**Kick-off: crop-spraying hexacopter, 10 L**

Smallholders and village spraying services need a battery-powered six-rotor drone to replace knapsack spraying, which is slow and puts the operator in the mist. Two people bring it to the field in a small pickup, fill it from cans and fly many short sorties a day. We plan 300 a year.

**What it must do**
- Carry 10 L (10 kg) of liquid and empty it in 5 minutes or less, over a swath of at least 3 m from 2 m up.
- Hover for 12 minutes at full weight, leaving a fifth of the charge unused.
- Give full thrust of at least 1.6 times take-off weight.
- Survive a 3 g landing with a full tank, even on one side first.

**What it must fit**
- The pack our customers already charge: 14S, 51.8 V, 30 Ah, 152 x 250 x 112 mm, 8.5 kg. It is changed in the field without tools.
- Packed for the road: 800 x 800 mm on the floor and 700 mm high, standing on its own feet, with no loose pieces and no tools.
- Ready to fly: at most 2.1 m across the rotor tips, for take-off from farm tracks.
- At most 15 kg without battery and liquid, so that two people can lift it all day.

**Where it lives**
Sun, dust, pesticide and fertiliser mist, and a hose-down every evening. Electronics must stay dry. Filters must be cleanable by hand.

**Money**
Build cost of 3,000 US dollars without battery, charger and remote. Tooling for the first year should stay below 60,000 dollars.

**Who makes it**
We are a small aircraft assembler with a general machine shop. Within a day's drive there are plastics moulders of every kind, foundries, sheet-metal and tube shops, composite and rubber firms, printers, platers and electronics assemblers. Standard hardware, motors and avionics can be bought.

## Design

## What 32 kg asks for

I allow 13.5 kg dry, 8.5 kg of battery and 10 kg of liquid: 32 kg, or 314 N. Each rotor carries 52 N in hover. At full throttle I want 97 N each, which gives 582 / 314 = 1.85 times the weight.

- **Arm:** 97 N acts 382 mm outside the hinge face, so 37 N m there.
- **Landing:** 3 x 314 = 942 N, or 471 N a leg if one skid lands first.

## Rotor size between two limits

Hover takes 1.45 N m at 4,400 rpm: 1.45 x 461 x 6 = 4.0 kW at the shafts, about 96 A at 81 % efficiency. Four fifths of 30 Ah then lasts 15 minutes.

| Choice | Taken | Alternative | Why it loses |
|---|---|---|---|
| Rotor | 610 mm | 457 mm | Hover power goes with 1/diameter: 128 A, 11 minutes |
| | | 711 mm | With the same tip gap the span is 2.19 m |
| Folding | Arms hang down | Arms swing level | At 90° they are about 990 mm across; further round they meet the next hinge |
| Hub | Two triangles, turned 60° | One hexagon | Its corners end at 145 mm, so the arms would hang into the tank |
| Hub plates | Aluminium | Stainless steel | The plates grow from about 1.6 to 4.8 kg, and the aircraft passes 15 kg |
| | | Carbon laminate | Lighter, but works against the cost aim |

Motors stand 637 mm from the centre and from each other, so the tips pass 27 mm apart in plan. Span is 1,884 mm. Lower rotors turn anticlockwise and upper ones clockwise, so neighbours always oppose.

## A hub that reaches out to its hinges

With walls 126 mm from the centre, a triangle's corner reaches 252 mm, just where the hinge face belongs (255 mm). Each tier is 31 mm high between 3 mm plates. A milled root fills each corner. At full thrust it pushes and pulls the plates with 97 x 426 / 34 = 1.2 kN; two 4 mm dowels a plate take this at 48 MPa.

The tank and pack do not hang on the hub directly. Four brackets hold the tank to the legs, and the legs screw to the bottom plate. That plate carries the whole hanging load, so it is 7075; the other two are 6061.

## A joint that lift closes

The pivot lies 17 mm below the arm's axis. Lift therefore presses the joint's faces together, about 1.1 kN at their top edge, and the latch need not carry it. The latch holds the arm up on the ground and in a landing. It is an over-centre lever and link, whose lever flexes to give about 530 N of preload, 44.5 mm above the pivot: 23.6 N m. An arm of about 1 kg at 0.35 m needs 3.5 N m, so the joint stays shut to more than 6 g.

A knock of 37 N on the lever's tip could still open it and drop the arm with its rotor turning. So each lever carries a red hook-and-loop strap as a second catch, wound twice round lever and sleeve for flight. It sits 26 mm from the lever's pin, where 37 x 73 / 26 = 104 N is shared by four strands, 26 N each. The last turn overlaps by 14 cm², so each cm² holds about 2 N. Dead centre is only 5 mm of lift away there, so the strap must be drawn tight.

The arm is a 30 x 27 mm carbon tube. Its weakest section is the 14 mm hole for the leads, where 25 N m gives about 46 MPa before the hole's own concentration.

## Drive

| | Needed | Available |
|---|---|---|
| Hover torque | 1.45 N m | 1.8 N m steady |
| Full-thrust torque | 2.7 N m | 3.5 N m peak |
| Controller current | 16 A hover, 40 A full | 80 A, limited to 40 A |
| Battery plug | 96 A hover, 242 A full | 160 A steady, 300 A peak |
| Motor fuse | 16 A hover, 40 A full | 60 A |

The rotor sits directly on an outrunner motor with two sealed 10 x 22 x 6 bearings. Blades fold on 14 mm posts and are flung out by rotation.

A controller's current limit can't help a lead that chafes through ahead of it. So each motor circuit has its own fuse, soldered to the distribution board.

## Liquid and battery in one block

The tank is also the battery's seat. Its top is recessed between shoulders; the pack, strapped to a tray, slides in from the rear on two rails until a spring plunger drops. With its straps it passes 12 mm under the hub.

Four nozzles hang from the side and rear arms. Size 015 tips pass about 0.59 L/min each at 3 bar, which empties 10 L in 4.2 minutes; size 01 would take over 6. They lean 13° toward the hub, on a stop. With 80° fans the outer edges give 2 x (0.60 + 2 tan 27°) = 3.2 m; 65° fans would give 2.6 m. The bought diaphragm pump gives 5 L/min and up to 3.5 bar.

## Pieces, materials and processes

| Pieces | Material | Process | What it asks of the shape |
|---|---|---|---|
| Hub plates | 7075, 6061 | Routed sheet | Flat, all holes square to the face |
| Walls, strips | 6061 | Laser | Flat |
| Hinge roots, sleeves, sockets, brackets | 6061 | Milled | Inside radii of 3.2 and 5.2 mm for 6 and 10 mm cutters |
| Latch levers | 7075 | Milled | Open slots |
| Motor mounts, controller clamps | 6061 | Extruded, sawn, drilled; a window milled in the mounts | One constant section |
| Motor bases, bells | 6061 | Turned | Round, seats on one axis |
| Arms, legs | Carbon fibre | Bought, cut and drilled | Plain tube |
| Skids, spigots | 6061 | Bent, turned, welded | Square saddle |
| Blades | PA6-GF30 | Injection moulded | One mould a hand |
| Tank | HDPE | Rotomoulded | 3 mm wall, round corners |
| Canopy | ASA | Vacuum formed | Sloping sides |
| Tray; rails | 5052; acetal | Laser and bent; milled | Reliefs at the bends; one rail for both sides |
| Clips, cap band, tether | PA12 | Printed | Little, and no mould |

The tooling limit settles the tank: rotomoulding needs a much cheaper mould than blow moulding, and takes 13 threaded inserts in the wall. Blades earn their moulds at 1,800 of each hand a year.

## Keeping spray out of the electronics

The corners are open to the mist, so a rubber bulkhead closes each one off from the middle bay, with a tight sleeve for every lead. Glands, a foam seal under the canopy and a membrane vent close the rest. Controller leads run inside the arms, through bushes at the hinge, and come out just before the controller. Hoses run outside, with an arch of slack for the fold. No liquid line enters the hub.

## Assembly and service

The tank comes first with pump, necks, brackets, rails and tray. Each skid with its legs is pushed up through the brackets. The lower tier goes on the legs, then electronics, upper tier and top plate. Finished arms are pinned in, latched and wired, and the canopy closes the bay. Six screws open it again. Both tank caps unscrew by hand to reach the strainers.

## Check against the brief

| Target | Verdict |
|---|---|
| 10 L | To be tested: 10.2 L to the brim with a 3 mm wall, so little room for froth or a thicker wall; the sump must be deepened before the mould is cut |
| Empty in 5 min | To be tested: 4.2 min worked out |
| 3 m swath | To be tested in downwash: 3.2 m worked out |
| 12 min hover | To be tested: 15 min worked out |
| Thrust 1.6 | To be tested: 1.85 worked out, with the controllers at their 40 A limit |
| 3 g landing | To be tested: legs see 471 x 110 / 375 = 138 MPa of bending on one skid; each also puts 471 x 121 = 57 N m into the 3 mm plate, whose bending round the leg screws isn't worked out yet. It needs that sum, a doubler if it yields, and a drop test |
| Given pack, no tools | Met: the tray is 155 x 253 mm inside, with 12 mm free above the strapped pack; buckles, plunger and plug work by hand |
| Packed 800 x 800 x 700 mm | Met: 684 x about 640 x 595 mm; arms and blades fold by hand and stay attached |
| 2.1 m span | Met: 1.88 m |
| 15 kg dry | To be weighed: estimated at 12.6 kg, 13.5 kg allowed |
| Dry electronics | To be tested with a hose |
| Sun, dust, farm chemicals | Not shown: the tank needs a UV-stabilised HDPE, and the aluminium clamps on carbon tubes a corrosion test with fertiliser |
| Filters cleaned by hand | Met: both caps unscrew without tools |
| Cost and tooling | Not costed; aluminium plates, rotomoulded tank and extruded mounts serve them, but parts and moulds have to be priced against 3,000 and 60,000 dollars |

**Weak spot still open:**
- Hanging, the lower motors clear the floor by only 7.5 mm, and one motor mount clears the skid by 1.5 mm. A stone or a ribbed pickup bed could reach the motors. Legs 20 mm longer add only 4 x 20 x 56 / 413 = 11 g and leave it under 620 mm high, so the legs must grow; until then it must be folded on flat ground.

**Weak spots to be tested before release:**
- The second catch works only when its strap is wound on, so all six are looked at before take-off. It has to be proved by shaking a latched arm and by knocking its lever in the opening direction, with the strap clean and with it caked in dust and spray. A loose tail is about 350 mm long and the blade tips pass 382 - 305 - 18 = 59 mm further out, so the rotor could draw it in: the wound strap must also be shown to stay down at full thrust. If it lifts or slips, a rigid catch has to replace it.
- A blown fuse stops a rotor, so a landing with one rotor stopped has to be tested. The fuse must also be shown to break a full pack's current into a shorted loom. Pulling the battery plug is the only isolator, and the leads between pack and board rely on the pack's own protection. The pack's maker has to confirm that this breaks a short; if it doesn't, a main fuse must go in at the plug.

design.py (build123d, millimetres) builds the pieces and their assembly, and ends with product, the parts list, where each made piece names the folder of its shop programs. Its other words: bodies: what moves as one, the first standing still; joins: how the copies of a body hold; joints: a tree, each at 0 in the pose drawn; stops: copies that meet at the end of a range; loops: pins that close a linkage; cables: drawn only; order: each copy with the way it comes from, and how far; show: about six seconds of the product at work; bends: pressed aside as the other moves; carries: the load of its use; yearly: how many are made in a year; spec: the ratings, loads, sizes and flows of such a product; drives: what moves each axis; tools: tool points with their payload; balances: it walks, flies, swims or balances. Part 1 of 4:

FILE: design.py
"""Ten-litre spraying hexacopter with a two-tier star hub, folded for transport and without its battery."""
import math
from collections import defaultdict, namedtuple
from functools import cache

from build123d import *


# ---------------------------------------------------------------- sizes
# Hub: two triangular tiers, turned 60 degrees to each other, between three plates
HUB_Z, PLATE, TIER = 433, 3, 31
WALL_R, WALL_T, WALL_HALF = 126, 2, 178  # inner face from the centre, thickness, half length
PLATE_R, PLATE_TIP = 129.5, 219
EDGE_BREAK = 0.3  # on both faces of plates, walls and battery tray, which are too long for the tumbler; cut but not drawn
BAY_MIDDLE, BAY_TOP = 112, 100  # openings of the electronics bay
WALL_SCREWS, WALL_SCREW_Z = (141, 172), 9.5
WALL_EYE_AT, WALL_EYE_D = 156.5, 13
WALL_WINDOWS = [[(118, 11), (108, 12), (103, 7), (114, -3), (118, -1)], [(115, -8), (104, 2), (97, -1), (98, -12), (111, -12)],
                [(98, 12), (83, 12), (82, 4), (91, -3), (98, 3)], [(92, -8), (80, 2), (72, -1), (72, -12), (90, -12)],
                [(130, 11), (122, 8), (121, -4), (123, -11), (130, -11)]]
STRIP = (9, 29)
RIB_X, RIB_T, RIB_WINDOW, RIB_SCREW = 177, 12, (38, 22), 24.5
POST_R, POST_D = 128, 8
GLANDS, GLAND_HOLE = {"plus": (96, -18), "minus": (96, 18), "pump": (96, 52), "antennas": (-96, -30)}, 16.2  # beside the battery's way in
BAY_VENT_AT = (-96, 30)
BULKHEAD_X, BULKHEAD_DEPTH, BULKHEAD_T, BULKHEAD_SQUEEZE = 122.5, 6, 1.5, 0.3
LOOM_D, SIGNAL_D, SLEEVE_GRIP = 7, 3, 0.4  # round jackets, and how much smaller a bulkhead's sleeve is than its lead
LOOM_SLEEVE, THROTTLE_SLEEVE, SENSOR_SLEEVE = (16, LOOM_D), (26, SIGNAL_D), (33, SIGNAL_D)  # place and lead
SENSOR_CORNERS = {"right antenna": 0, "left antenna": 180, "camera": 240}  # in the others a plug stands for the third lead
CANOPY_FOOT, CANOPY_TOP, CANOPY_H, CANOPY_T, CANOPY_RIM, CANOPY_SCREW = 117, 65, 32, 1.8, 128, 122.7
SEAL_T, SEAL_SQUEEZE = 2, 0.7
MAST_D, MAST_FOOT, MAST_TOP, MAST_PILOT = 30, (42, 17), 541, 12
# Each pair lies beside its pilot's centre, so that mast and compass go on one way only
MAST_SCREWS, COMPASS_SCREWS = [(2, 10), (2, -10)], [(9.3, -2), (-9.3, -2)]
MAST_LEFT_R, MAST_RIGHT_R = 172, 197
ANTENNA = [(26, 14), (23, 40)]
BOARD_R, BOARD_T, BOARD_LIFT, DECK_LIFT, BOARD_SCREW_R = 66, 2, 25, 25, 66
DECK_W, DECK_BAR = 56, 10
CAMERA_AT, CAMERA_SCREW, CAMERA_HOLE = (-80, -138), 8, 9
TEE_X, TEE_DROP = 118, 15

# Arm hinge. x runs outward from the face where the two halves meet, z is up in flight
FACE_R, BARREL_R, WEDGE_FRONT = 255, 17.5, -35.5
CORNER, BLEND, LEAD_IN = 3.2, 5.2, 0.5  # inside radii for 6 and 10 mm cutters, and the chamfer of a seat
PIVOT, LEVER_PIN, LUG_PIN = (-10, -17), (-8, 26), (5, 27.5)
FOLD = 90
ROOT_BACK, ROOT_SCREW, ROOT_BORE, PASSAGE = -50, (-44, 13.5), (29.4, 28), 20
DOWEL, DOWEL_Y = (4, 8), 6.5  # in line with the root's screws
DOWEL_TIGHT, DOWEL_SLIP = DOWEL[0] - 0.02, DOWEL[0] + 0.03  # the dowels are tight in the roots and slide into the plates
CHEEK_R, FORK, KNUCKLE_R, KNUCKLE_W, HEEL, KNUCKLE_END = 9.5, 22.3, 6.5, 20, 7, 12
LUG_R, SLEEVE_LUG_R, ROOT_LUG_W, SLEEVE_LUG_W, LUG_SLOT = 4, 5, 10, 12, 4.5
SLEEVE_L, SLEEVE_FLAT, TUBE_STOP, SPIGOT = 45, 17, 3, (29, 25, 6)
SLEEVE_BOLT, SLEEVE_PINCH, SLEEVE_WINDOW = 27, (39, -22), (27.5, 38.5, 12.3)  # window: from, to, floor
EAR_W, SLIT, SAW_R = 12, 1.5, 20
PIVOT_D, BUSH_OD, BUSH_L, BUSH_FLANGE = 6, 8, 6, (12, 1)
LEVER_W, LEVER_T, LEVER_LIFT, LEVER_BACK, LEVER_TIP, LEVER_ARM = 18, 3, 7.5, 4, 73, 57
LATCH_PIN_D, CROSS_PIN_D, CROSS_PIN_PLAY, LATCH_HRC = 3, 7, 0.12, 32
LINK_L, LINK_D, LINK_SLOT, LINK_HOLE, LINK_EYE, LINK_FLAT, LINK_THREAD = 45, 4, 2, 3.1, 4, 11, 12  # LINK_L: as set, from pin to pin
LEVER_STRAP = (26, 10, 1.5)  # second catch: its middle from the lever's pin, width, thickness

# Arm
TUBE_D, TUBE_BORE, TUBE_L, CLAMP_PLAY = 30, 27, 400, 0.1
LOOM_HOLE_X, LOOM_HOLE_D, TIE_X = 122, 14, 87
BOLT_SPACER = (6, 3.2, 25)  # keeps the loom off the thread of the sleeve's cross bolt
ESC_X, ESC, CRADLE_Z = 199, (75, 30, 18), 18
CLAMP_L, CLAMP_TOP, CLAMP_CHEEK, CLAMP_PINCH, CLAMP_SCREW_Z = 42, 33, 18, (11, -25), 27
LIGHT_X, LIGHT, LIGHT_CLAMP_L, LIGHT_SEAM = 296, (90, 30, 24), 18, -14
LIGHT_SOCKET = (9, 18)  # across and up on its inboard end
MOTOR_X, MOUNT_L, MOUNT_R, SEAT_Z, SEAT = 382, 42, 18, 20, (54, 4)
MOUNT_EARS, MOUNT_SLIT_Y, MOUNT_BOTTOM, MOUNT_PINCH = (-1, 12.5), 6.75, -32.5, (14, -24)
MOUNT_BOLT, MOUNT_FLAT, MOUNT_WINDOW = 12, 17.5, (-5, 20, 12)
MOTOR_SCREW = (11, 22)

# Motor, from its seat upward
MOTOR_D, BASE_D, BASE_T, BASE_NOTCH = 70, 68, 5.5, (12, 22)
STATOR_D, STATOR_BORE, STATOR_Z, STACK, SLOTS, POLES = 62, 26, 9.5, 15, 24, 28
BEARING, BEARING_Z, BEARING_LAND = (10, 22, 6), (3, 20.5), 19.5  # 6900-2RS
BEARING_SPRING = (21.6, 17.8, 0.3, 1.2)  # outside, bore, sheet, working height
YOKE_BORE, YOKE_Z, BELL_TOP, BELL_SEAT, BELL_VENTS = 66.6, (6.5, 27), 32, (46, 36), (27.5, 5, 6)
BELL_GROOVES, SHAFT_HEAD, SHAFT_END, CLIP_GROOVE = (28.1, 29.4, 30.7), (14, 3), 0.5, (9.6, 1.1)

# Propeller
HUB_FOOT, HUB_SCREW, HUB_YOKE, HUB_BLOCK = (44, 3), (7, 16.5), (24, 6), 8.8
BLADE_PIVOT, BLADE_POST, BLADE_ROOT, BLADE_EYE, BLADE_WASHER, PROP_PLATE = 25, 14, (12, 17, 5), 10, (23, 1), 3
BLADE_LEAN, BLADE_CONE, BLADE_CAMBER = 3, 8, 2.5
BLADE_SWING = 180 - 2 * math.degrees(math.atan2(BLADE_ROOT[0], BLADE_PIVOT - HUB_BLOCK))
WAVE_T, BLADE_WAVE_T = 0.5, 0.7  # wave washers of stalk and blade as fitted, drawn flat
# along the blade: leading edge, trailing edge, pitch angle, thickness, edge land
BLADE_ROWS = [(17, 12, 12, 0, 5, 5), (24, 12.3, 13.3, 4, 4.9, 4), (33, 12.9, 16.6, 11, 4.7, 2.4), (46, 13.8, 22, 18, 4.5, 1.3), (67, 15, 26.5, 19, 4.3, 1), (97, 15.3, 25.5, 15.5, 4, 1),
              (132, 14.6, 22.5, 12.5, 3.5, 1), (168, 13.5, 19, 10, 3, 1), (204, 12.2, 16, 8.5, 2.6, 1), (236, 10.5, 13, 7.5, 2.2, 1), (262, 8.6, 9.8, 7, 1.8, 1), (280, 6.5, 7, 6.5, 1.5, 1)]
BLADE_FOIL = [(0, 0), (0.04, 0.45), (0.14, 0.85), (0.3, 1), (0.52, 0.85), (0.76, 0.48), (1, 0)]

# Nozzle stalk, from its pivot downward
STALK_Z, TONGUE, TONGUE_R = -26.5, (-7, -2), 7
FOOT_D, FOOT_SHOULDER, FOOT_END, FOOT_PORT, FOOT_FLAT, FOOT_WAY = 20, 8.5, 58, 29, 7, 6
PIPE_D, PIPE_BORE, PIPE_TOP, PIPE_L = 12, 10, 44, 74
NOZZLE_TOP, NOZZLE_VALVE, NOZZLE_CAP = 103, 138, 151
G18, G14 = (9.73, 0.907), (13.16, 1.337)  # pipe threads G1/8 and G1/4

# Landing gear
SKID_X, SKID_D, SKID_WALL, SKID_FLAT, SKID_END, SKID_RISE, SKID_BEND = 230, 20, 1.5, 200, 65, 6, 100
LEG_Y, LEG_LEAN, LEG_D, LEG_BORE, LEG_L = 78, 16, 20, 17, 413
SPIGOT_Z, SPIGOT_BOLT, SPIGOT_BORE = (4, 16, 46), 30, 12
COLLAR_R, SOCKET_L, SOCKET_FLAT, SOCKET_STEP, SOCKET_REACH = 13, 40, 12.5, -26, 27
SOCKET_BOLT, SOCKET_PINCH, SOCKET_SCREWS = -21, (-17.5, -35), [(7, 0), (22, 7), (22, -7)]
BRACKET_Z, BRACKET_H, TAB_W, TAB_T, TAB_END, TAB_HOLE, BRACKET_PINCH = 262, 14, 14, 8, 38, 6.6, 18
CLIP_Z, CLIP_H, STICK_OFFSET, STICK_D = 378, 16, 22, 10

# Tank: convex lumps, given by their corners TANK_R inside the skin
TANK_R, TANK_WALL = 9, 3
LEDGE_Z, DECK_Z, SHOULDER_Z, BELLY_Z, SUMP_Z = 256, 296, 317, 190, 168
FILLER_AT, FILLER_TILT, NOSE_R, NOSE_FLARE = (0, -228, 333), 10, 54, 13
CHIN_AT, CHIN_SLOPE = (0, -180, 190), 41
TANK_SCREW_X, OUTLET_Y, PUMP_Y, PUMP_SCREW, LEVEL_AT = 127, -32, 88, (32, 31), (0, -100)
INSERT_D, INSERT_L, INSERT_THREAD, INSERT_BLEND, INSERT_GROOVE = 9, 12, 10, 1.2, (7, 4, 7)  # groove: diameter, from, to
FILLER_THREAD, FILLER_BORE, FILLER_HOLE, FILLER_SEAT, FILLER_H = (96, 3), 82, 89, (98, 11), 31
CAP_D, CAP_H, CAP_TOP, CAP_GRIPS, CAP_BOSS = 106, 24, 3, 12, (16, 3)
OUTLET_THREAD, OUTLET_BORE, OUTLET_HOLE, OUTLET_FLANGE, OUTLET_H = (36, 2), 20, 25, (46, 3), 22
DRAIN_D, DRAIN_H, DRAIN_FLOOR, DRAIN_FLUTES = 60, 23, 9, (6, 10, 6)  # flutes: number, radius, depth
GASKET_T, GASKET_SQUEEZE, OUTLET_GASKET_T, OUTLET_SQUEEZE = 2, 0.3, 3, 0.5
STRAINER_RIM, FILLER_RIM, OUTLET_RIM = 1, 86, 26  # the strainers' rims lie sunk, so that the gaskets seal on the necks
BAND_D, BAND_H, BAND_BOLT, TETHER_W, TETHER_T, TETHER_BOW = 106, 11, 60, 16, 1, 88

# Battery tray, a drawer in the tank's recess for a 14S 30 Ah pack of 152 x 250 x 112
PACK, PACK_PLAY, TRAY_Y = (152, 250, 112), 1.5, 18
TRAY_T, TRAY_H, TRAY_WINDOW, TRAY_PAD, TRAY_PAD_X = 1.5, 15.5, (84, 200), (25, 190, 4), 62
TRAY_EDGE, TRAY_FLANGE, TRAY_TAB, TRAY_RELIEF, TRAY_TAIL = 84, 100, 39, 3, 165  # half width over the edges; lengths of end flange and side tab; end of the rear tongues
RAIL_X, RAIL_Y, RAIL_L, RAIL_SCREW, RAIL_LATCH = 68, 20, 294, 108, 133  # the line of its holes and its middle, from the tray's; its holes, from its middle
RAIL_INNER, RAIL_BASE, RAIL_LIP, RAIL_PLAY = 12, 6, (4, 3, 236), 0.5  # lip: reach over the tray's edge, thickness, length
RAIL_SINK, RAIL_RAMP, RAIL_MOUTH = (11, 3.3), (4, 30), 4  # counterbore; height and angle of the ramps at its ends; lead-in under the lip
PLUNGER_THREAD, PLUNGER_PIN, PLUNGER_STROKE, PLUNGER_NUT = 8, (5, 4), 5, (12.7, 5.5, 10.5)  # pin: diameter, depth in the rail; nut: outside, height, hole
STRAP_Y, STRAP_W, STRAP_T, STRAP_SLOT = 60, 25, 1.2, (27, 3, 9.5)  # slot: length, width, height of its middle


# A stalk sprays and folds at one tilt, toward the hub, where its foot's shoulder meets the motor mount: it then passes skid and floor over the arm's whole fold
STALK_SPRAY = round(math.degrees(math.acos((STALK_Z - MOUNT_BOTTOM) / math.hypot(FOOT_D / 2, FOOT_SHOULDER)) - math.atan2(FOOT_D / 2, FOOT_SHOULDER)), 2)
FAN_TURN = {1: 0, 2: -60, 3: 60, 4: 0}  # each nozzle is bonded to its pipe in a jig, so that all four fans lie across the track

ROTOR_POSE, STALK_POSE = {5: -11}, {1: -7, 2: STALK_SPRAY, 3: -7, 4: STALK_SPRAY}

PITCH = {3: 0.5, 4: 0.7, 5: 0.8, 8: 1.25}
CLEAR = {3: 3.4, 4: 4.5, 5: 5.5}
COS30 = math.cos(math.radians(30))
UP, DOWN = (Align.CENTER, Align.CENTER, Align.MIN), (Align.CENTER, Align.CENTER, Align.MAX)
X, Y, Z = Vector(1, 0, 0), Vector(0, 1, 0), Vector(0, 0, 1)
SIDES = (1, -1)
WEDGE_APEX = 2 * WALL_R - FACE_R
MIDDLE_Z, TOP_Z = HUB_Z + PLATE + TIER, HUB_Z + 2 * (PLATE + TIER)
LEG_REACH, BRACKET_REACH = ((z - SKID_D / 2) / math.cos(math.radians(LEG_LEAN)) for z in (HUB_Z, BRACKET_Z))
LEG_TOP_X = SKID_X - LEG_REACH * math.sin(math.radians(LEG_LEAN))
SOCKET_FLOOR = SPIGOT_Z[1] + LEG_L - LEG_REACH
HUB_TOP = HUB_YOKE[1] + BLADE_EYE + 2 * BLADE_WASHER[1] + BLADE_WAVE_T
FILLER = Plane(Pos(FILLER_AT) * Rot(FILLER_TILT, 0, 0))
CHIN = Plane(Pos(CHIN_AT) * Rot(180 - CHIN_SLOPE, 0, 0))


# ---------------------------------------------------------------- sketch and hole helpers
def polar(r, angle, centre=(0, 0)):
    return (centre[0] + r * math.cos(math.radians(angle)), centre[1] + r * math.sin(math.radians(angle)))


def turned(point, angle, centre=(0, 0)):
    return polar(math.dist(point, centre), math.degrees(math.atan2(point[1] - centre[1], point[0] - centre[0])) + angle, centre)


def outline(*corners):
    """A face through corners (x, y), or (x, y, radius) where the corner is rounded."""
    spots, runs = [Vector(*c[:2]) for c in corners], []
    for k, corner in enumerate(corners):
        p, r = spots[k], corner[2] if len(corner) > 2 else 0
        a, b = (spots[k - 1] - p).normalized(), (spots[(k + 1) % len(spots)] - p).normalized()
        half = math.radians(a.get_angle(b)) / 2
        runs.append((p + a * (r / math.tan(half)), p + (a + b).normalized() * (r / math.sin(half) - r), p + b * (r / math.tan(half))) if r else (p, None, p))
    edges = []
    for (start, middle, end), following in zip(runs, runs[1:] + runs[:1]):
        if middle is not None:
            edges.append(Edge.make_three_point_arc(start, middle, end))
        if (following[0] - end).length > 1e-6:
            edges.append(Edge.make_line(end, following[0]))
    face = Face(Wire(edges))
    return face if face.normal_at().Z > 0 else -face


def lobe(centre, r, start, end):
    """Two rounded corners of an outline that make an arc round centre, between the two angles."""
    quarter = (end - start) / 4
    return [(*polar(r / math.cos(math.radians(quarter)), start + k * quarter, centre), r) for k in (1, 3)]


def flank(centre, r, angle, level):
    """Where the tangent at that angle of an arc reaches y = level."""
    x, y = polar(r, angle, centre)
    return (x - (level - y) * math.tan(math.radians(angle)), level)


def hexagon(apothem, r=0):
    return outline(*[(*polar(apothem / COS30, 30 + 60 * k), r) for k in range(6)])


def collar(radius, *lugs, blend=CORNER):
    """A disc with rectangular lugs (x0, x1, y0, y1), blended where they leave it."""
    with BuildSketch() as sketch:
        Circle(radius)
        for x0, x1, y0, y1 in lugs:
            add(outline((x0, y0), (x1, y0), (x1, y1), (x0, y1)))
        fillet([v for v in sketch.vertices() if abs(math.hypot(v.X, v.Y) - radius) < 1e-4 and min(abs(v.X), abs(v.Y)) > 1e-4], blend)
    return sketch.sketch.face()


def along_x(face, x0, x1, mode=Mode.ADD):
    extrude(Plane.YZ.offset(x0) * face, x1 - x0, dir=X, mode=mode)


def along_y(face, y0, y1, mode=Mode.ADD):
    extrude(Plane.XZ.offset(-y0) * face, y1 - y0, dir=Y, mode=mode)


def along_z(face, z0, z1, mode=Mode.ADD):
    extrude(Plane.XY.offset(z0) * face, z1 - z0, dir=Z, mode=mode)


def block(x0, x1, y0, y1, z0, z1, mode=Mode.ADD):
    with Locations((x0, y0, z0)):
        Box(x1 - x0, y1 - y0, z1 - z0, align=Align.MIN, mode=mode)


def round_bar(at, way, d, length, mode=Mode.ADD):
    with Locations(Plane(Vector(at), z_dir=way)):
        Cylinder(d / 2, length, align=UP, mode=mode)


def spun(profile, mode=Mode.ADD):
    """Revolves corners (radius, z) about z."""
    revolve(Plane.XZ * outline(*profile), Axis.Z, mode=mode)


# A hole from its mouth. kind: drill, ream, ream blind, seat (milled, with a lead-in), tap (blind), tap through, or sink (countersunk for ISO 10642 M3)
Bore = namedtuple("Bore", "at way d depth kind pitch", defaults=("drill", None))
SINK_D = 6.9


def core_of(bore):
    """Diameter and depth of the hole that is drilled before tapping or blind reaming."""
    if bore.kind == "ream blind":
        return round(bore.d - 0.2, 1), bore.depth + 0.6
    pitch = bore.pitch or PITCH[bore.d]
    return round(bore.d - pitch, 1), bore.depth + (2 * pitch if bore.kind == "tap" else 0)


def cut_holes(bores):
    for bore in bores:
        round_bar(bore.at, bore.way, bore.d, bore.depth, Mode.SUBTRACT)
        if bore.kind in ("tap", "ream blind"):
            round_bar(bore.at, bore.way, *core_of(bore), Mode.SUBTRACT)
        if bore.kind in ("sink", "seat"):
            mouth = SINK_D if bore.kind == "sink" else bore.d + 2 * LEAD_IN
            with Locations(Plane(Vector(bore.at), z_dir=bore.way)):
                Cone(mouth / 2, bore.d / 2, (mouth - bore.d) / 2, align=UP, mode=Mode.SUBTRACT)


def pinch(x, z, m, y0, y1, slit_y=0):
    """Clearance through the ear at y1 and a thread through the ear at y0."""
    return [Bore((x, y1, z), -Y, CLEAR[m], y1 - slit_y), Bore((x, slit_y, z), -Y, m, slit_y - y0, "tap through")]


def on_wall(s, side, z=0):
    """A place on a wall's inner face, s from its middle, and the outward normal, in a corner's frame."""
    return Vector(WALL_R / 2 + s * COS30 - FACE_R, side * (WALL_R * COS30 - s / 2), z), Vector(0.5, side * COS30, 0)


def wedge(x0, x1, over=0):
    """The plan of a corner between its two walls, or reaching over into them."""
    return outline(*[(x, side * (WEDGE_APEX + 2 * over - x) / (2 * COS30)) for x, side in ((x0, -1), (x1, -1), (x1, 1), (x0, 1))])


def corner_holes(s, x, y):
    walls = [Bore(at, -out, 3, 7, "tap") for side in SIDES for k in SIDES for at, out in [on_wall(s, side, k * WALL_SCREW_Z)]]
    return walls + [Bore((x, side * y, k * TIER / 2), Z * -k, 3, 6, "tap") for side in SIDES for k in SIDES]


# ---------------------------------------------------------------- hub
LOWER, UPPER = (0, 120, 240), (60, 180, 300)
CORNER_SCREWS = [(FACE_R + ROOT_SCREW[0], ROOT_SCREW[1]), (RIB_X + RIB_T / 2, RIB_SCREW)]
POSTS = [polar(POST_R, 30 + 60 * k) for k in range(6)]
BOARD_SCREWS = [polar(BOARD_SCREW_R, a) for a in (30, 150, 210, 330)]
CANOPY_SCREWS, CLINCH_HOLE = [polar(CANOPY_SCREW, 60 * k) for k in range(6)], 4.4
LEG_SCREWS = [(i * (LEG_TOP_X - x), j * LEG_Y + y) for i in SIDES for j in SIDES for x, y in SOCKET_SCREWS]
CAMERA_SCREWS = [(CAMERA_AT[0] + k * CAMERA_SCREW, CAMERA_AT[1]) for k in SIDES]
TEE_SCREWS = [(i * TEE_X, j * 6) for i in SIDES for j in SIDES]


def corner_screws(angles):
    return [turned((x, side * y), a) for a in angles for x, y in CORNER_SCREWS for side in SIDES]


def root_dowels(angles):
    return [turned((FACE_R + ROOT_SCREW[0], side * DOWEL_Y), a) for a in angles for side in SIDES]


def plate_holes(spots, d, kind="drill", below=False):
    return [Bore((*p, 0 if below else PLATE), Z if below else -Z, d, PLATE, kind) for p in spots]


def mast_holes(x):
    return plate_holes([(x + u, v) for u, v in MAST_SCREWS], CLEAR[3]) + plate_holes([(x, 0)], MAST_PILOT)


def star(angles):
    """The outline of one tier, or of both, with the tips cut off."""
    half, corners = (2 * PLATE_R - PLATE_TIP) / (2 * COS30), []
    for a in sorted(angles):
        corners += [(*turned((PLATE_TIP, k * half), a), 2) for k in (-1, 1)] + [(*polar(PLATE_R / COS30, a + 30), 5)] * (len(angles) == 6)
    return outline(*corners)


BOTTOM_HOLES = (plate_holes(corner_screws(LOWER) + POSTS + BOARD_SCREWS, CLEAR[3], "sink", below=True) + plate_holes(LEG_SCREWS, CLEAR[4])
                + plate_holes(CAMERA_SCREWS + TEE_SCREWS, CLEAR[3]) + plate_holes([CAMERA_AT], CAMERA_HOLE) + plate_holes([*GLANDS.values(), BAY_VENT_AT], GLAND_HOLE) + plate_holes(root_dowels(LOWER), DOWEL_SLIP, "ream"))
MIDDLE_HOLES = (plate_holes(corner_screws(LOWER), CLEAR[3], "sink") + plate_holes(corner_screws(UPPER), CLEAR[3], "sink", below=True)
                + plate_holes(POSTS, POST_D + 0.5) + mast_holes(MAST_RIGHT_R) + plate_holes(root_dowels(LOWER + UPPER), DOWEL_SLIP, "ream"))
TOP_HOLES = plate_holes(corner_screws(UPPER) + POSTS, CLEAR[3], "sink") + plate_holes(CANOPY_SCREWS, CLINCH_HOLE) + mast_holes(-MAST_LEFT_R) + plate_holes(root_dowels(UPPER), DOWEL_SLIP, "ream")
DECK_HOLES = plate_holes(BOARD_SCREWS, CLEAR[3])
ROOT_HOLES = corner_holes(WALL_SCREWS[1], *ROOT_SCREW) + [
    Bore((0, 0, 0), -X, *ROOT_BORE, "seat"), Bore((0, 0, 0), -X, PASSAGE, -ROOT_BACK), Bore((PIVOT[0], BARREL_R, PIVOT[1]), -Y, PIVOT_D, 2 * BARREL_R, "ream"),
    Bore((LEVER_PIN[0], ROOT_LUG_W / 2, LEVER_PIN[1]), -Y, LATCH_PIN_D, ROOT_LUG_W, "ream"),
    *[Bore((ROOT_SCREW[0], side * DOWEL_Y, k * TIER / 2), Z * -k, DOWEL_TIGHT, DOWEL[1] - PLATE, "ream blind") for side in SIDES for k in SIDES]]
RIB_HOLES = corner_holes(WALL_SCREWS[0], RIB_X + RIB_T / 2 - FACE_R, RIB_SCREW)
POST_L = 2 * TIER + PLATE
POST_HOLES = [Bore((0, 0, 0), Z, 3, 7, "tap"), Bore((0, 0, POST_L), -Z, 3, 7, "tap")]


def make_bottom_plate():
    with BuildPart() as plate:
        along_z(star(LOWER), 0, PLATE)
        cut_holes(BOTTOM_HOLES)
    return plate.part


def make_middle_plate():
    with BuildPart() as plate:
        along_z(star(LOWER + UPPER), 0, PLATE)
        along_z(hexagon(BAY_MIDDLE, 70), 0, PLATE, Mode.SUBTRACT)
        cut_holes(MIDDLE_HOLES)
    return plate.part


def make_top_plate():
    with BuildPart() as plate:
        along_z(star(UPPER), 0, PLATE)
        along_z(hexagon(BAY_TOP, 20), 0, PLATE, Mode.SUBTRACT)
        cut_holes(TOP_HOLES)
    return plate.part


def make_avionics_deck():
    """An H that leaves every socket of the board open from above."""
    x, y = BOARD_SCREWS[0]
    quarter = [(DECK_W / 2, y - DECK_BAR / 2, 6), (x + DECK_BAR / 2, y - DECK_BAR / 2, 4), (x + DECK_BAR / 2, y + DECK_BAR / 2, 4)]
    with BuildPart() as deck:
        along_z(outline(*[(i * u, j * v, r) for i, j in ((1, 1), (-1, 1), (-1, -1), (1, -1)) for u, v, r in quarter[::i * j]]), 0, PLATE)
        cut_holes(DECK_HOLES)
    return deck.part


def make_hub_wall():
    with BuildPart() as wall:
        with BuildSketch():
            Rectangle(2 * WALL_HALF, TIER)
            for side in SIDES:
                for window in WALL_WINDOWS:
                    add(outline(*[(side * s, z, 2.5) for s, z in window]), mode=Mode.SUBTRACT)
                with Locations((side * WALL_EYE_AT, 0)):
                    Circle(WALL_EYE_D / 2, mode=Mode.SUBTRACT)
                with Locations(*[(side * s, k * WALL_SCREW_Z) for s in WALL_SCREWS for k in SIDES]):
                    Circle(CLEAR[3] / 2, mode=Mode.SUBTRACT)
        extrude(amount=WALL_T)
    return wall.part


def make_screw_strip():
    with BuildPart() as strip:
        with BuildSketch():
            RectangleRounded(*STRIP, 2)
            with GridLocations(0, 2 * WALL_SCREW_Z, 1, 2):
                Circle(CLEAR[3] / 2, mode=Mode.SUBTRACT)
        extrude(amount=WALL_T)
    return strip.part


def make_corner_rib():
    with BuildPart() as rib:
        along_z(wedge(RIB_X - FACE_R, RIB_X + RIB_T - FACE_R), -TIER / 2, TIER / 2)
        with BuildSketch(Plane.YZ.offset(RIB_X - FACE_R)):
            RectangleRounded(*RIB_WINDOW, 6)
        extrude(amount=RIB_T, mode=Mode.SUBTRACT)
        cut_holes(RIB_HOLES)
    return rib.part


def bulkhead_form(inset, depth):
    """The section of a corner, a little oversize, less a wall."""
    x, over = BULKHEAD_X - FACE_R, BULKHEAD_SQUEEZE - inset
    with BuildPart() as form:
        along_z(wedge(x, x + depth, over), -TIER / 2 - over, TIER / 2 + over)
    return form.part


def make_bulkhead():
    """Shuts the electronics bay off from a corner, whose windows and arm are open to the spray. Each lead has a sleeve of its own that is stretched over it."""
    x, outside, hollow = BULKHEAD_X - FACE_R, bulkhead_form(0, BULKHEAD_DEPTH), bulkhead_form(BULKHEAD_T, BULKHEAD_DEPTH - BULKHEAD_T)
    with BuildPart() as bulkhead:
        add(outside)
        add(hollow, mode=Mode.SUBTRACT)
        for y, lead in (LOOM_SLEEVE, THROTTLE_SLEEVE, SENSOR_SLEEVE):
            round_bar((x, y, 0), X, lead - SLEEVE_GRIP + 2 * BULKHEAD_T, BULKHEAD_DEPTH)
            cut_holes([Bore((x, y, 0), X, lead - SLEEVE_GRIP, BULKHEAD_DEPTH)])
    return bulkhead.part


def make_hub_post():
    with BuildPart() as post:
        Cylinder(POST_D / 2, POST_L, align=UP)
        chamfer(post.edges().filter_by(GeomType.CIRCLE), 0.4)
        cut_holes(POST_HOLES)
    return post.part


def canopy_dome(inset):
    """The canopy's outer body, or with the wall as inset the form that it is drawn over."""
    slope = math.atan2(CANOPY_H - CANOPY_T, CANOPY_FOOT - CANOPY_TOP)
    shift = inset * math.tan(slope / 2)
    with BuildPart() as dome:
        loft([Pos(0, 0, CANOPY_T - inset) * hexagon(CANOPY_FOOT - shift), Pos(0, 0, CANOPY_H - inset) * hexagon(CANOPY_TOP - shift)], ruled=True)
        fillet([e for e in dome.edges() if e.center().Z > CANOPY_T], 6 - inset)
    return dome.part


CANOPY_HOLES = [Bore((*p, CANOPY_T), -Z, CLEAR[3], CANOPY_T) for p in CANOPY_SCREWS]


def make_canopy():
    with BuildPart() as canopy:
        along_z(hexagon(CANOPY_RIM, 10), 0, CANOPY_T)
        add(canopy_dome(0))
        add(canopy_dome(CANOPY_T), mode=Mode.SUBTRACT)
        cut_holes(CANOPY_HOLES)
    return canopy.part


def make_canopy_seal():
    with BuildPart() as seal:
        with BuildSketch():
            add(hexagon(CANOPY_RIM, 10))
            add(hexagon(CANOPY_FOOT, 6), mode=Mode.SUBTRACT)
            with Locations(*CANOPY_SCREWS):
                Circle(CLEAR[3] / 2, mode=Mode.SUBTRACT)
        extrude(amount=SEAL_T)
    return seal.part


MAST_SHORT, MAST_TALL = MAST_TOP - TOP_Z - PLATE, MAST_TOP - MIDDLE_Z - PLATE
MAST_WAY, MAST_ROOF, MAST_WELL, ANTENNA_PILOT = 8.5, 6, 6.2, 5  # the compass's screws go up wells from below
PILOT_R, PILOT_L = MAST_PILOT / 2 - 0.1, PLATE - 0.2  # centres the mast and lines the plate's hole for the lead


def mast_foot_holes(height):
    return [Bore((*p, 0), Z, 3, 8, "tap") for p in MAST_SCREWS] + [Bore((*p, 0), Z, MAST_WELL, height - MAST_ROOF) for p in COMPASS_SCREWS]


def mast_roof_holes(height):
    return [Bore((*p, height), -Z, CLEAR[3], MAST_ROOF) for p in COMPASS_SCREWS]


def mast(height, foot):
    with BuildPart() as body:
        Cylinder(MAST_D / 2, height, align=UP)
        if foot:
            Cylinder(MAST_FOOT[0] / 2, MAST_FOOT[1], align=UP)
        chamfer(body.edges().group_by(Axis.Z)[-1], 0.5)
        spun([(0, 0), (PILOT_R, 0), (PILOT_R, 0.4 - PILOT_L), (PILOT_R - 0.4, -PILOT_L), (0, -PILOT_L)])
        cut_holes([Bore((0, 0, -PILOT_L), Z, MAST_WAY, height + PILOT_L), *mast_foot_holes(height), *mast_roof_holes(height)])
    return body.part


def make_short_mast():
    return mast(MAST_SHORT, True)


def make_tall_mast():
    return mast(MAST_TALL, False)


# ---------------------------------------------------------------- hinge and latch
def make_hinge_root():
    with BuildPart() as root:
        along_x(collar(BARREL_R, (-ROOT_LUG_W / 2, ROOT_LUG_W / 2, 0, 31), (-BARREL_R, BARREL_R, -28, 0), blend=BLEND), WEDGE_FRONT, 0)
        side = outline((ROOT_BACK, -BARREL_R), (*flank(PIVOT, CHEEK_R, 230, -BARREL_R), 6), *lobe(PIVOT, CHEEK_R, 230, 345), flank(PIVOT, CHEEK_R, 345, 0),
                       flank(LEVER_PIN, LUG_R, 30, 0), *lobe(LEVER_PIN, LUG_R, 30, 135), (*flank(LEVER_PIN, LUG_R, 135, BARREL_R), 6), (ROOT_BACK, BARREL_R))
        along_y(side, -20, 20, Mode.INTERSECT)
        along_z(wedge(ROOT_BACK, WEDGE_FRONT), -TIER / 2, TIER / 2)  # square shoulder behind the barrel
        block(PIVOT[0] - HEEL, 1, -FORK / 2, FORK / 2, -30, 0, Mode.SUBTRACT)  # the fork's floor stops the hanging arm
        cut_holes(ROOT_HOLES)
    return root.part


SLEEVE_HOLES = [Bore((SLEEVE_L, 0, 0), -X, TUBE_D + CLAMP_PLAY, SLEEVE_L - TUBE_STOP, "seat"), Bore((SLEEVE_L, 0, 0), -X, PASSAGE, SLEEVE_L),
                Bore((PIVOT[0], KNUCKLE_W / 2, PIVOT[1]), -Y, BUSH_OD, KNUCKLE_W, "ream"), Bore((LUG_PIN[0], SLEEVE_LUG_W / 2, LUG_PIN[1]), -Y, CROSS_PIN_D, SLEEVE_LUG_W, "ream"),
                Bore((SLEEVE_BOLT, SLEEVE_FLAT, 0), -Y, CLEAR[3], 2 * SLEEVE_FLAT), *pinch(*SLEEVE_PINCH, 3, -EAR_W / 2, EAR_W / 2)]
SLEEVE_SAW = (30, -13 - SAW_R)  # where the slitting saw's centre stops
LUG_SLOT_FLOOR = LUG_PIN[1] - SLEEVE_LUG_R - 1


def sleeve_window():
    """Across the top, so that the band beyond it closes on the tube."""
    x0, x1, floor = SLEEVE_WINDOW
    return outline((x0, 2 * BARREL_R), (x0, floor, BLEND), (x1, floor, BLEND), (x1, 2 * BARREL_R))


def make_hinge_sleeve():
    lug, heel = (-SLEEVE_LUG_W / 2, SLEEVE_LUG_W / 2, 0, 33), PIVOT[1] - HEEL
    with BuildPart() as sleeve:
        along_x(collar(BARREL_R, lug, (-KNUCKLE_W / 2, KNUCKLE_W / 2, -28, 0), blend=BLEND), 0, KNUCKLE_END)
        along_x(collar(BARREL_R, lug, (-EAR_W / 2, EAR_W / 2, -28, 0), blend=BLEND), KNUCKLE_END, SLEEVE_L)
        block(PIVOT[0] - KNUCKLE_R - 1, 0, -KNUCKLE_W / 2, KNUCKLE_W / 2, -28, PIVOT[1] + KNUCKLE_R)
        side = outline((-5, BARREL_R), (-5, PIVOT[1] + KNUCKLE_R), *lobe(PIVOT, KNUCKLE_R, 90, 260), flank(PIVOT, KNUCKLE_R, 260, heel), (2, heel, 3), (KNUCKLE_END - 2, -BARREL_R, 6),
                       (*flank(SLEEVE_PINCH, LUG_R, 200, -BARREL_R), BLEND), *lobe(SLEEVE_PINCH, LUG_R, 200, 340), flank(SLEEVE_PINCH, LUG_R, 340, -BARREL_R + 1), (SLEEVE_L, -BARREL_R + 1),
                       (SLEEVE_L, BARREL_R), (*flank(LUG_PIN, SLEEVE_LUG_R, 40, BARREL_R), 6), *lobe(LUG_PIN, SLEEVE_LUG_R, 40, 180), flank(LUG_PIN, SLEEVE_LUG_R, 180, BARREL_R))
        along_y(side, -SLEEVE_FLAT, SLEEVE_FLAT, Mode.INTERSECT)
        outer, inner, reach = SPIGOT[0] / 2, SPIGOT[1] / 2, -SPIGOT[2]
        revolve(outline((0, inner), (0, outer), (reach + LEAD_IN, outer), (reach, outer - LEAD_IN), (reach, inner)), Axis.X, 180)  # half spigot that centres the raised arm
        block(0, 20, -LUG_SLOT / 2, LUG_SLOT / 2, LUG_SLOT_FLOOR, 33, Mode.SUBTRACT)
        along_y(sleeve_window(), -BARREL_R, BARREL_R, Mode.SUBTRACT)
        along_y(outline((SLEEVE_SAW[0] - SAW_R, -40), (SLEEVE_SAW[0] - SAW_R, SLEEVE_SAW[1] + SAW_R, SAW_R), (60, SLEEVE_SAW[1] + SAW_R), (60, -40)), -SLIT / 2, SLIT / 2, Mode.SUBTRACT)
        cut_holes(SLEEVE_HOLES)
    return sleeve.part


LEVER_HOLES = [Bore((x, LEVER_W / 2, 0), -Y, LATCH_PIN_D, LEVER_W, "ream") for x in (0, LEVER_ARM)]
LEVER_FORK = ROOT_LUG_W + 0.2


def make_latch_lever():
    """Its web lies off the line of the pins and is the latch's spring, 680 N a mm.

    The link is 1.1 too long at dead centre and 0.8 where the lever lies on the sleeve's lug, 11 degrees past it: 740 N at dead centre, 530 N of preload, and 30 to 37 N at the tip to open.
    """
    top, pin = LEVER_LIFT + LEVER_T, (LEVER_ARM, 0)
    with BuildPart() as lever:
        along_y(outline((-LEVER_BACK, top, 1), *lobe((0, 0), LUG_R, 180, 360), (LUG_R, LEVER_LIFT, CORNER), (*flank(pin, LUG_R, 200, LEVER_LIFT), CORNER), *lobe(pin, LUG_R, 200, 340),
                        (*flank(pin, LUG_R, 340, LEVER_LIFT), CORNER), (LEVER_TIP, LEVER_LIFT, 1), (LEVER_TIP, top, 1)), -LEVER_W / 2, LEVER_W / 2)
        block(-10, 10, -LEVER_FORK / 2, LEVER_FORK / 2, -10, LEVER_LIFT, Mode.SUBTRACT)
        block(LEVER_ARM - 12, LEVER_ARM + 12, -LINK_SLOT / 2, LINK_SLOT / 2, -10, LEVER_LIFT, Mode.SUBTRACT)
        cut_holes(LEVER_HOLES)
    return lever.part


LINK_END = LINK_L + 4


def make_latch_link():
    """Wire with a hammered eye at the lever and a rolled M4 thread, which sets the preload, at the cross pin.

    Hardened and tempered to 32 HRC, it yields at 750 MPa. At dead centre its eye bears 155 MPa, and its thread's root 350 if the cross pin has lost its grease.
    """
    flat, thick, wide = LINK_FLAT - LINK_EYE, 0.4 * LINK_D, 1.96 * LINK_D
    with BuildPart() as link:
        with BuildSketch(Plane.YZ.offset(flat)) as blade:
            SlotOverall(wide, thick, rotation=90)
        with BuildSketch(Plane.YZ.offset(flat + 1.2 * LINK_D)):
            SlotOverall(LINK_D + 0.02, LINK_D - 0.02, rotation=90)
        loft()
        extrude(Plane.YZ.offset(flat) * blade.sketch_local, -LINK_FLAT)
        round_bar((flat + 1.2 * LINK_D, 0, 0), X, LINK_D, LINK_END - flat - 1.2 * LINK_D)
        round_bar((0, -1, 0), Y, LINK_HOLE, 2, Mode.SUBTRACT)
    return link.part


CROSS_PIN_HOLES = [Bore((CROSS_PIN_D / 2, 0, 0), -X, LINK_D, CROSS_PIN_D, "tap through")]


def make_cross_pin():
    """Tempered like the link, and greased. Beside its thread it bears 150 MPa at dead centre and 110 in flight."""
    with BuildPart() as pin:
        Cylinder((CROSS_PIN_D - CROSS_PIN_PLAY) / 2, SLEEVE_LUG_W)
        chamfer(pin.edges().filter_by(GeomType.CIRCLE), 0.3)
        cut_holes(CROSS_PIN_HOLES)
    return pin.part


# ---------------------------------------------------------------- arm
def make_arm_tube():
    with BuildPart() as tube:
        round_bar((TUBE_STOP, 0, 0), X, TUBE_D, TUBE_L)
        cut_holes([Bore((TUBE_STOP, 0, 0), X, TUBE_BORE, TUBE_L), Bore((LOOM_HOLE_X, 0, 0), Z, LOOM_HOLE_D, TUBE_D),
                   *[Bore((x, TUBE_D, 0), -Y, CLEAR[3], 2 * TUBE_D) for x in (SLEEVE_BOLT, MOTOR_X + MOUNT_BOLT)]])
    return tube.part


def clamp_section():
    with BuildSketch() as section:
        add(collar(BARREL_R, (-EAR_W / 2, EAR_W / 2, CLAMP_PINCH[1] - 5, 0), blend=2))
        add(outline((-BARREL_R + 2, 0), (BARREL_R - 2, 0), (CLAMP_CHEEK, 13), (CLAMP_CHEEK, CLAMP_TOP, 1), (ESC[1] / 2 + 0.1, CLAMP_TOP, 1), (ESC[1] / 2 + 0.1, CRADLE_Z),
                    (-ESC[1] / 2 - 0.1, CRADLE_Z), (-ESC[1] / 2 - 0.1, CLAMP_TOP, 1), (-CLAMP_CHEEK, CLAMP_TOP, 1), (-CLAMP_CHEEK, 13)))
        Circle((TUBE_D + CLAMP_PLAY) / 2, mode=Mode.SUBTRACT)
    return section.sketch.face()


CHEEK_HOLE = Bore((0, CLAMP_CHEEK, CLAMP_SCREW_Z), -Y, CLEAR[3], 2 * CLAMP_CHEEK)
CLAMP_HOLES = [CHEEK_HOLE] + [b for k in SIDES for b in pinch(k * CLAMP_PINCH[0], CLAMP_PINCH[1], 3, -EAR_W / 2, EAR_W / 2)]


def slit_ear(y=0):
    block(-30, 30, y - SLIT / 2, y + SLIT / 2, -40, 0, Mode.SUBTRACT)


def make_controller_clamp():
    with BuildPart() as clamp:
        along_x(clamp_section(), -CLAMP_L / 2, CLAMP_L / 2)
        slit_ear()
        cut_holes(CLAMP_HOLES)
    return clamp.part


def make_light_clamp():
    with BuildPart() as clamp:
        along_x(clamp_section(), -LIGHT_CLAMP_L / 2, LIGHT_CLAMP_L / 2)
        slit_ear()
        cut_holes([CHEEK_HOLE, Bore((0, EAR_W / 2, CLAMP_PINCH[1]), -Y, CLEAR[3], EAR_W)])
    return clamp.part


def mount_section():
    with BuildSketch() as section:
        add(collar(MOUNT_R, (*MOUNT_EARS, MOUNT_BOTTOM, 0), (-14, 14, 0, SEAT_Z), blend=1))
        Rectangle(2 * MOUNT_FLAT, 80, mode=Mode.INTERSECT)
        with Locations((0, SEAT_Z - SEAT[1] / 2)):
            RectangleRounded(*SEAT, 1)
        Circle((TUBE_D + CLAMP_PLAY) / 2, mode=Mode.SUBTRACT)
    return section.sketch.face()


MOTOR_SCREWS = [(i * MOTOR_SCREW[0], j * MOTOR_SCREW[1]) for i in SIDES for j in SIDES]
MOUNT_HOLES = ([b for k in SIDES for b in pinch(k * MOUNT_PINCH[0], MOUNT_PINCH[1], 4, *MOUNT_EARS, MOUNT_SLIT_Y)] + [Bore((MOUNT_BOLT, MOUNT_FLAT, 0), -Y, CLEAR[3], 2 * MOUNT_FLAT)]
               + [Bore((0, MOUNT_EARS[1], STALK_Z), -Y, CLEAR[4], MOUNT_EARS[1] - MOUNT_SLIT_Y), Bore((0, MOUNT_SLIT_Y, STALK_Z), -Y, 4, MOUNT_SLIT_Y - MOUNT_EARS[0], "tap through")]
               + [Bore((*p, SEAT_Z), -Z, CLEAR[4], SEAT[1]) for p in MOTOR_SCREWS])


def make_motor_mount():
    with BuildPart() as mount:
        along_x(mount_section(), -MOUNT_L / 2, MOUNT_L / 2)
        with BuildSketch(Plane.XZ), Locations((MOUNT_WINDOW[0], 0)):
            RectangleRounded(*MOUNT_WINDOW[1:], BLEND)
        extrude(amount=MOUNT_R, both=True, mode=Mode.SUBTRACT)
        slit_ear(MOUNT_SLIT_Y)
        cut_holes(MOUNT_HOLES)
    return mount.part


# ---------------------------------------------------------------- motor
BASE_TOP = BEARING_Z[1] + BEARING[2]
BASE_HOLES = [Bore((*p, 0), Z, 4, BASE_T, "tap through") for p in MOTOR_SCREWS]
HUB_SCREWS = [(i * HUB_SCREW[0], j * HUB_SCREW[1]) for i in SIDES for j in SIDES]
BELL_ROOF = YOKE_Z[1] + 1.5
BELL_HOLES = ([Bore((*p, BELL_SEAT[1]), -Z, 3, BELL_SEAT[1] - BELL_ROOF, "tap through") for p in HUB_SCREWS]
              + [Bore((*polar(BELL_VENTS[0], 360 * k / BELL_VENTS[2]), BELL_TOP), -Z, BELL_VENTS[1], BELL_TOP - BELL_ROOF) for k in range(BELL_VENTS[2])])
SEAT_R, STATOR_SEAT_R = (BEARING[1] + 0.04) / 2, (STATOR_BORE - 0.04) / 2  # room for retaining compound
SLIDING_SEAT_R, SPRING_Z = (BEARING[1] + 0.02) / 2, BEARING_Z[1] - BEARING_SPRING[3]  # the upper bearing slides on its wave spring
BASE_OUTSIDE = [(STATOR_SEAT_R - 0.4, BASE_TOP), (STATOR_SEAT_R, BASE_TOP - 0.4), (STATOR_SEAT_R, STATOR_Z), (STATOR_BORE / 2 + 2, STATOR_Z), (STATOR_BORE / 2 + 2, BASE_T),
                (BASE_D / 2 - 0.4, BASE_T), (BASE_D / 2, BASE_T - 0.4), (BASE_D / 2, 0.4), (BASE_D / 2 - 0.4, 0)]
BASE_INSIDE = [(SEAT_R + 0.4, 0), (SEAT_R, 0.4), (SEAT_R, BEARING_Z[0] + BEARING[2]), (BEARING_LAND / 2, BEARING_Z[0] + BEARING[2]), (BEARING_LAND / 2, SPRING_Z), (SLIDING_SEAT_R, SPRING_Z),
               (SLIDING_SEAT_R, BASE_TOP - 0.4), (SLIDING_SEAT_R + 0.4, BASE_TOP)]


def make_motor_base():
    with BuildPart() as base:
        spun(BASE_OUTSIDE + BASE_INSIDE)
        along_z(outline(*[(x, k * BASE_NOTCH[0] / 2, r) for x, k, r in ((-40, 1, 0), (-BASE_NOTCH[1], 1, CORNER), (-BASE_NOTCH[1], -1, CORNER), (-40, -1, 0))]), 0, BASE_T, Mode.SUBTRACT)  # way for the phase leads
        cut_holes(BASE_HOLES)
    return base.part


BELL_R, BELL_SPIGOT_R, BELL_NOSE_R, BELL_RIM_R, BELL_GROOVE = MOTOR_D / 2, (YOKE_BORE - 0.06) / 2, 6.8, 31, (0.6, 0.5)
BELL_BOTTOM = YOKE_Z[1] - 2

BELL_SKIRT = [(BELL_SPIGOT_R - 0.3, BELL_BOTTOM), (BELL_SPIGOT_R, BELL_BOTTOM + 0.3), (BELL_SPIGOT_R, YOKE_Z[1]), (BELL_R, YOKE_Z[1])]
BELL_CROWN = [(BELL_SEAT[0] / 2 - 0.4, BELL_SEAT[1]), (BELL_SEAT[0] / 2, BELL_SEAT[1] - 0.4), (BELL_SEAT[0] / 2, BELL_TOP), (BELL_R - 0.6, BELL_TOP), (BELL_R, BELL_TOP - 0.6)]


def make_motor_bell():
    width, depth = BELL_GROOVE
    with BuildPart() as bell:
        spun([(0, BASE_TOP), (BELL_NOSE_R, BASE_TOP), (BELL_NOSE_R, BELL_ROOF), (BELL_RIM_R, BELL_ROOF), (BELL_RIM_R, BELL_BOTTOM), *BELL_SKIRT, *BELL_CROWN[::-1], (0, BELL_SEAT[1])])
        for z in BELL_GROOVES:
            spun([(BELL_R - depth, z - width / 2), (BELL_R, z - width / 2), (BELL_R, z + width / 2), (BELL_R - depth, z + width / 2)], Mode.SUBTRACT)
        cut_holes([Bore((0, 0, BELL_SEAT[1]), -Z, BEARING[0], BELL_SEAT[1] - BASE_TOP, "seat"), *BELL_HOLES])
    return bell.part


SHAFT_R, SHAFT_PRESS_R, SHAFT_TOP = (BEARING[0] - 0.01) / 2, BEARING[0] / 2 + 0.02, BELL_SEAT[1] + SHAFT_HEAD[1]  # the journal is ground to g5
SHAFT_PROFILE = [(SHAFT_R - 0.3, SHAFT_END), (SHAFT_R, SHAFT_END + 0.3), (SHAFT_R, BASE_TOP + LEAD_IN), (SHAFT_PRESS_R, BASE_TOP + LEAD_IN), (SHAFT_PRESS_R, BELL_SEAT[1]),
                 (SHAFT_HEAD[0] / 2 - 0.03, BELL_SEAT[1]), (SHAFT_HEAD[0] / 2 - 0.03, SHAFT_TOP - 0.4), (SHAFT_HEAD[0] / 2 - 0.43, SHAFT_TOP)]


def make_motor_shaft():
    with BuildPart() as shaft:
        spun([(0, SHAFT_END), *SHAFT_PROFILE, (0, SHAFT_TOP)])
        spun([(CLIP_GROOVE[0] / 2, BEARING_Z[0] - CLIP_GROOVE[1]), (6, BEARING_Z[0] - CLIP_GROOVE[1]), (6, BEARING_Z[0]), (CLIP_GROOVE[0] / 2, BEARING_Z[0])], Mode.SUBTRACT)
    return shaft.part


def make_stator_stack():
    with BuildPart() as stack:
        with BuildSketch(Plane.XY.offset(STATOR_Z)):
            Circle(STATOR_D / 2)
            Circle(STATOR_D / 2 - 1.2, mode=Mode.SUBTRACT)
            with PolarLocations(STATOR_D / 2, SLOTS, 180 / SLOTS):
                Rectangle(4, 2, mode=Mode.SUBTRACT)
            with PolarLocations(24, SLOTS):
                Rectangle(12.4, 2.4)
            Circle(19)
            Circle(STATOR_BORE / 2, mode=Mode.SUBTRACT)
        extrude(amount=STACK)
        chamfer([e for e in stack.edges().filter_by(GeomType.CIRCLE) if e.radius < STATOR_BORE / 2 + 1], 0.3)
    return stack.part


def make_stator_winding():
    with BuildPart() as winding:
        with Locations((0, 0, STATOR_Z + STACK / 2)), PolarLocations(24.4, SLOTS):
            Box(9.6, 4.8, STACK + 5)
            Box(9.6, 2.4, STACK, mode=Mode.SUBTRACT)
        spun([(21, STATOR_Z - 3), (26, STATOR_Z - 3), (26, STATOR_Z - 2), (21, STATOR_Z - 2)])  # the links between the coils
        block(-26, -23, -5, 5, 1, STATOR_Z - 2.5)  # terminals of the three phases
    return winding.part


def make_magnet_ring():
    with BuildPart() as ring:
        spun([(YOKE_BORE / 2, YOKE_Z[0]), (MOTOR_D / 2, YOKE_Z[0]), (MOTOR_D / 2, YOKE_Z[1]), (YOKE_BORE / 2, YOKE_Z[1], 0.3)])
        with Locations((0, 0, STATOR_Z)), PolarLocations(STATOR_D / 2 + 1.5, POLES):
            Box(2.2, 5.6, STACK, align=UP)
    return ring.part


# ---------------------------------------------------------------- propeller
PROP_HUB_HOLES = ([Bore((*p, HUB_FOOT[1]), -Z, CLEAR[3], HUB_FOOT[1]) for p in HUB_SCREWS] + [Bore((k * BLADE_PIVOT, 0, HUB_TOP), -Z, 4, HUB_TOP, "tap through") for k in SIDES]
                  + [Bore((0, 0, 0), Z, SHAFT_HEAD[0], HUB_TOP, "seat")])  # centres on the shaft's head


def make_propeller_hub():
    with BuildPart() as hub:
        along_z(collar(HUB_FOOT[0] / 2, (-BLADE_PIVOT, BLADE_PIVOT, -HUB_YOKE[0] / 2, HUB_YOKE[0] / 2), blend=BLEND), 0, HUB_FOOT[1])
        with BuildSketch():
            SlotCenterToCenter(2 * BLADE_PIVOT, HUB_YOKE[0])
        extrude(amount=HUB_YOKE[1])
        Box(2 * HUB_BLOCK, HUB_YOKE[0], HUB_TOP, align=UP)  # its corners stop the blades
        with GridLocations(2 * BLADE_PIVOT, 0, 2, 1):
            Cylinder(BLADE_POST / 2 - 0.05, HUB_TOP, align=UP)
        cut_holes(PROP_HUB_HOLES)
    return hub.part


def make_propeller_plate():
    with BuildPart() as plate:
        with BuildSketch():
            SlotCenterToCenter(2 * BLADE_PIVOT, HUB_YOKE[0])
            with GridLocations(2 * BLADE_PIVOT, 0, 2, 1):
                Circle(CLEAR[4] / 2, mode=Mode.SUBTRACT)
        extrude(amount=PROP_PLATE)
    return plate.part


def blade_face(row, side, hand):
    """Points of the upper (1) or lower (-1) face at one station, from the leading edge back."""
    s, lead, trail, pitch, thick, land = row
    cone = BLADE_CONE * ((s - BLADE_ROWS[0][0]) / (BLADE_ROWS[-1][0] - BLADE_ROWS[0][0])) ** 2
    return [Vector(s, hand * y, cone + y * math.tan(math.radians(pitch)) + BLADE_CAMBER * (thick - land) * u * (1 - u) + side * (land + (thick - land) * full) / 2)
            for u, full in BLADE_FOIL for y in [lead - u * (lead + trail)]]


def blade(hand):
    """Paired by mass within 0.1 g. At 6000 rpm it pulls 1.8 kN: 13 MPa on the post, 19 across the eye and 45 at the edge of its hole."""
    sections = []
    for row in BLADE_ROWS:
        upper, lower = blade_face(row, 1, hand), blade_face(row, -1, hand)
        knots = [u for u, _ in BLADE_FOIL]
        sections.append(Face(Wire([Edge.make_spline(upper, parameters=knots), Edge.make_line(upper[-1], lower[-1]), Edge.make_spline(lower, parameters=knots), Edge.make_line(lower[0], upper[0])])))
    half, length, thick = BLADE_ROOT
    with BuildPart() as body:
        loft(sections)
        along_z(outline((length, half), *lobe((0, 0), half, 90, 270), (length, -half)), -thick / 2, thick / 2)
        for k in SIDES:  # the eye stands proud of the root on both faces
            spun([(0, k * thick / 2), (half - 0.1, k * thick / 2), (half - 0.3, k * BLADE_EYE / 2), (0, k * BLADE_EYE / 2)])
        Cylinder(BLADE_POST / 2 + 0.1, BLADE_EYE, mode=Mode.SUBTRACT)
    return body.part


def make_anticlockwise_blade():
    return blade(1)


def make_clockwise_blade():
    return blade(-1)


# ---------------------------------------------------------------- nozzle stalk
FOOT_HOLES = [Bore((0, TONGUE[0], 0), Y, 4.3, TONGUE[1] - TONGUE[0]), Bore((-FOOT_FLAT, 0, -FOOT_PORT), X, G18[0], 7.5, "tap", G18[1])]


def make_stalk_foot():
    with BuildPart() as foot:
        round_bar((0, 0, -FOOT_SHOULDER), -Z, FOOT_D, FOOT_END - FOOT_SHOULDER)
        chamfer(foot.edges().group_by(Axis.Z)[0], 2)
        along_y(outline((TONGUE_R, -FOOT_SHOULDER), *lobe((0, 0), TONGUE_R, 0, 180), (-TONGUE_R, -FOOT_SHOULDER)), *TONGUE)
        block(-FOOT_D, -FOOT_FLAT, -FOOT_D, FOOT_D, -FOOT_PORT - 9, -FOOT_PORT + 9, Mode.SUBTRACT)  # seat of the hose fitting
        cut_holes([Bore((0, 0, -FOOT_END), Z, PIPE_D + 0.1, FOOT_END - PIPE_TOP), Bore((0, 0, -FOOT_END), Z, FOOT_WAY, FOOT_END - FOOT_PORT), *FOOT_HOLES])
    return foot.part


def make_stalk_pipe():
    with BuildPart() as pipe:
        Cylinder(PIPE_D / 2, PIPE_L, align=DOWN)
        Cylinder(PIPE_BORE / 2, PIPE_L, align=DOWN, mode=Mode.SUBTRACT)
    return pipe.part


def make_nozzle_body():
    with BuildPart() as body:
        round_bar((0, 0, -NOZZLE_TOP), -Z, 15, 26)
        round_bar((0, 0, 10 - NOZZLE_VALVE), -Z, 18, NOZZLE_CAP - NOZZLE_VALVE + 10)
        round_bar((0, 0, -NOZZLE_CAP), -Z, 14, 12)
        round_bar((0, 0, -NOZZLE_VALVE), -X, 16, 14)
        round_bar((-13, 0, -NOZZLE_VALVE), -X, 24, 16)  # cover of the anti-drip valve
        fillet(body.faces().sort_by(Axis.X)[0].edges(), 4)
        with Locations(Plane((-13, 0, -NOZZLE_VALVE), z_dir=-X)), PolarLocations(12, 8):  # grip ribs of the cover
            Box(2.4, 2, 12, align=UP)
        block(7, 12, -2, 2, -NOZZLE_TOP - 16, -NOZZLE_TOP - 10)
        cut_holes([Bore((0, 0, -NOZZLE_TOP), -Z, PIPE_D + 0.1, PIPE_TOP + PIPE_L - NOZZLE_TOP), Bore((0, 0, -NOZZLE_TOP), -Z, 5, 70)])
    return body.part


def make_nozzle_cap():
    with BuildPart() as cap:
        spun([(7, 0), (12, 0, 1), (12, -8), (13, -8), (13, -10, 0.8), (10.5, -10), (10.5, -18, 2), (5, -18), (5, -14), (7, -14)])
        with PolarLocations(11, 2), Locations((0, 0, -11)):
            Box(6, 3, 14)
    return cap.part


def make_nozzle_tip():
    with BuildPart() as tip:
        spun([(2.5, -12), (7, -12), (7, -14), (5, -14), (5, -22, 3), (0.7, -22), (0.7, -18), (2.5, -16)])
        block(-6, 6, -0.5, 0.5, -22, -20, Mode.SUBTRACT)
    return tip.part


# ---------------------------------------------------------------- landing gear
def make_skid():
    with BuildPart() as skid:
        with BuildLine() as path:
            lead = SKID_BEND * math.tan(math.radians(SKID_RISE / 2))
            y, z = polar(SKID_END + lead, SKID_RISE, (SKID_FLAT + lead, 0))
            FilletPolyline((0, -y, z), (0, -SKID_FLAT - lead, 0), (0, SKID_FLAT + lead, 0), (0, y, z), radius=SKID_BEND)
        with BuildSketch(Plane(path.wire() @ 0, z_dir=path.wire() % 0)):
            Circle(SKID_D / 2)
            Circle(SKID_D / 2 - SKID_WALL, mode=Mode.SUBTRACT)
        sweep()
    return skid.part


SPIGOT_HOLES = [Bore((0, LEG_D / 2, SPIGOT_BOLT), -Y, CLEAR[3], LEG_D)]
SPIGOT_R = LEG_BORE / 2 - 0.15
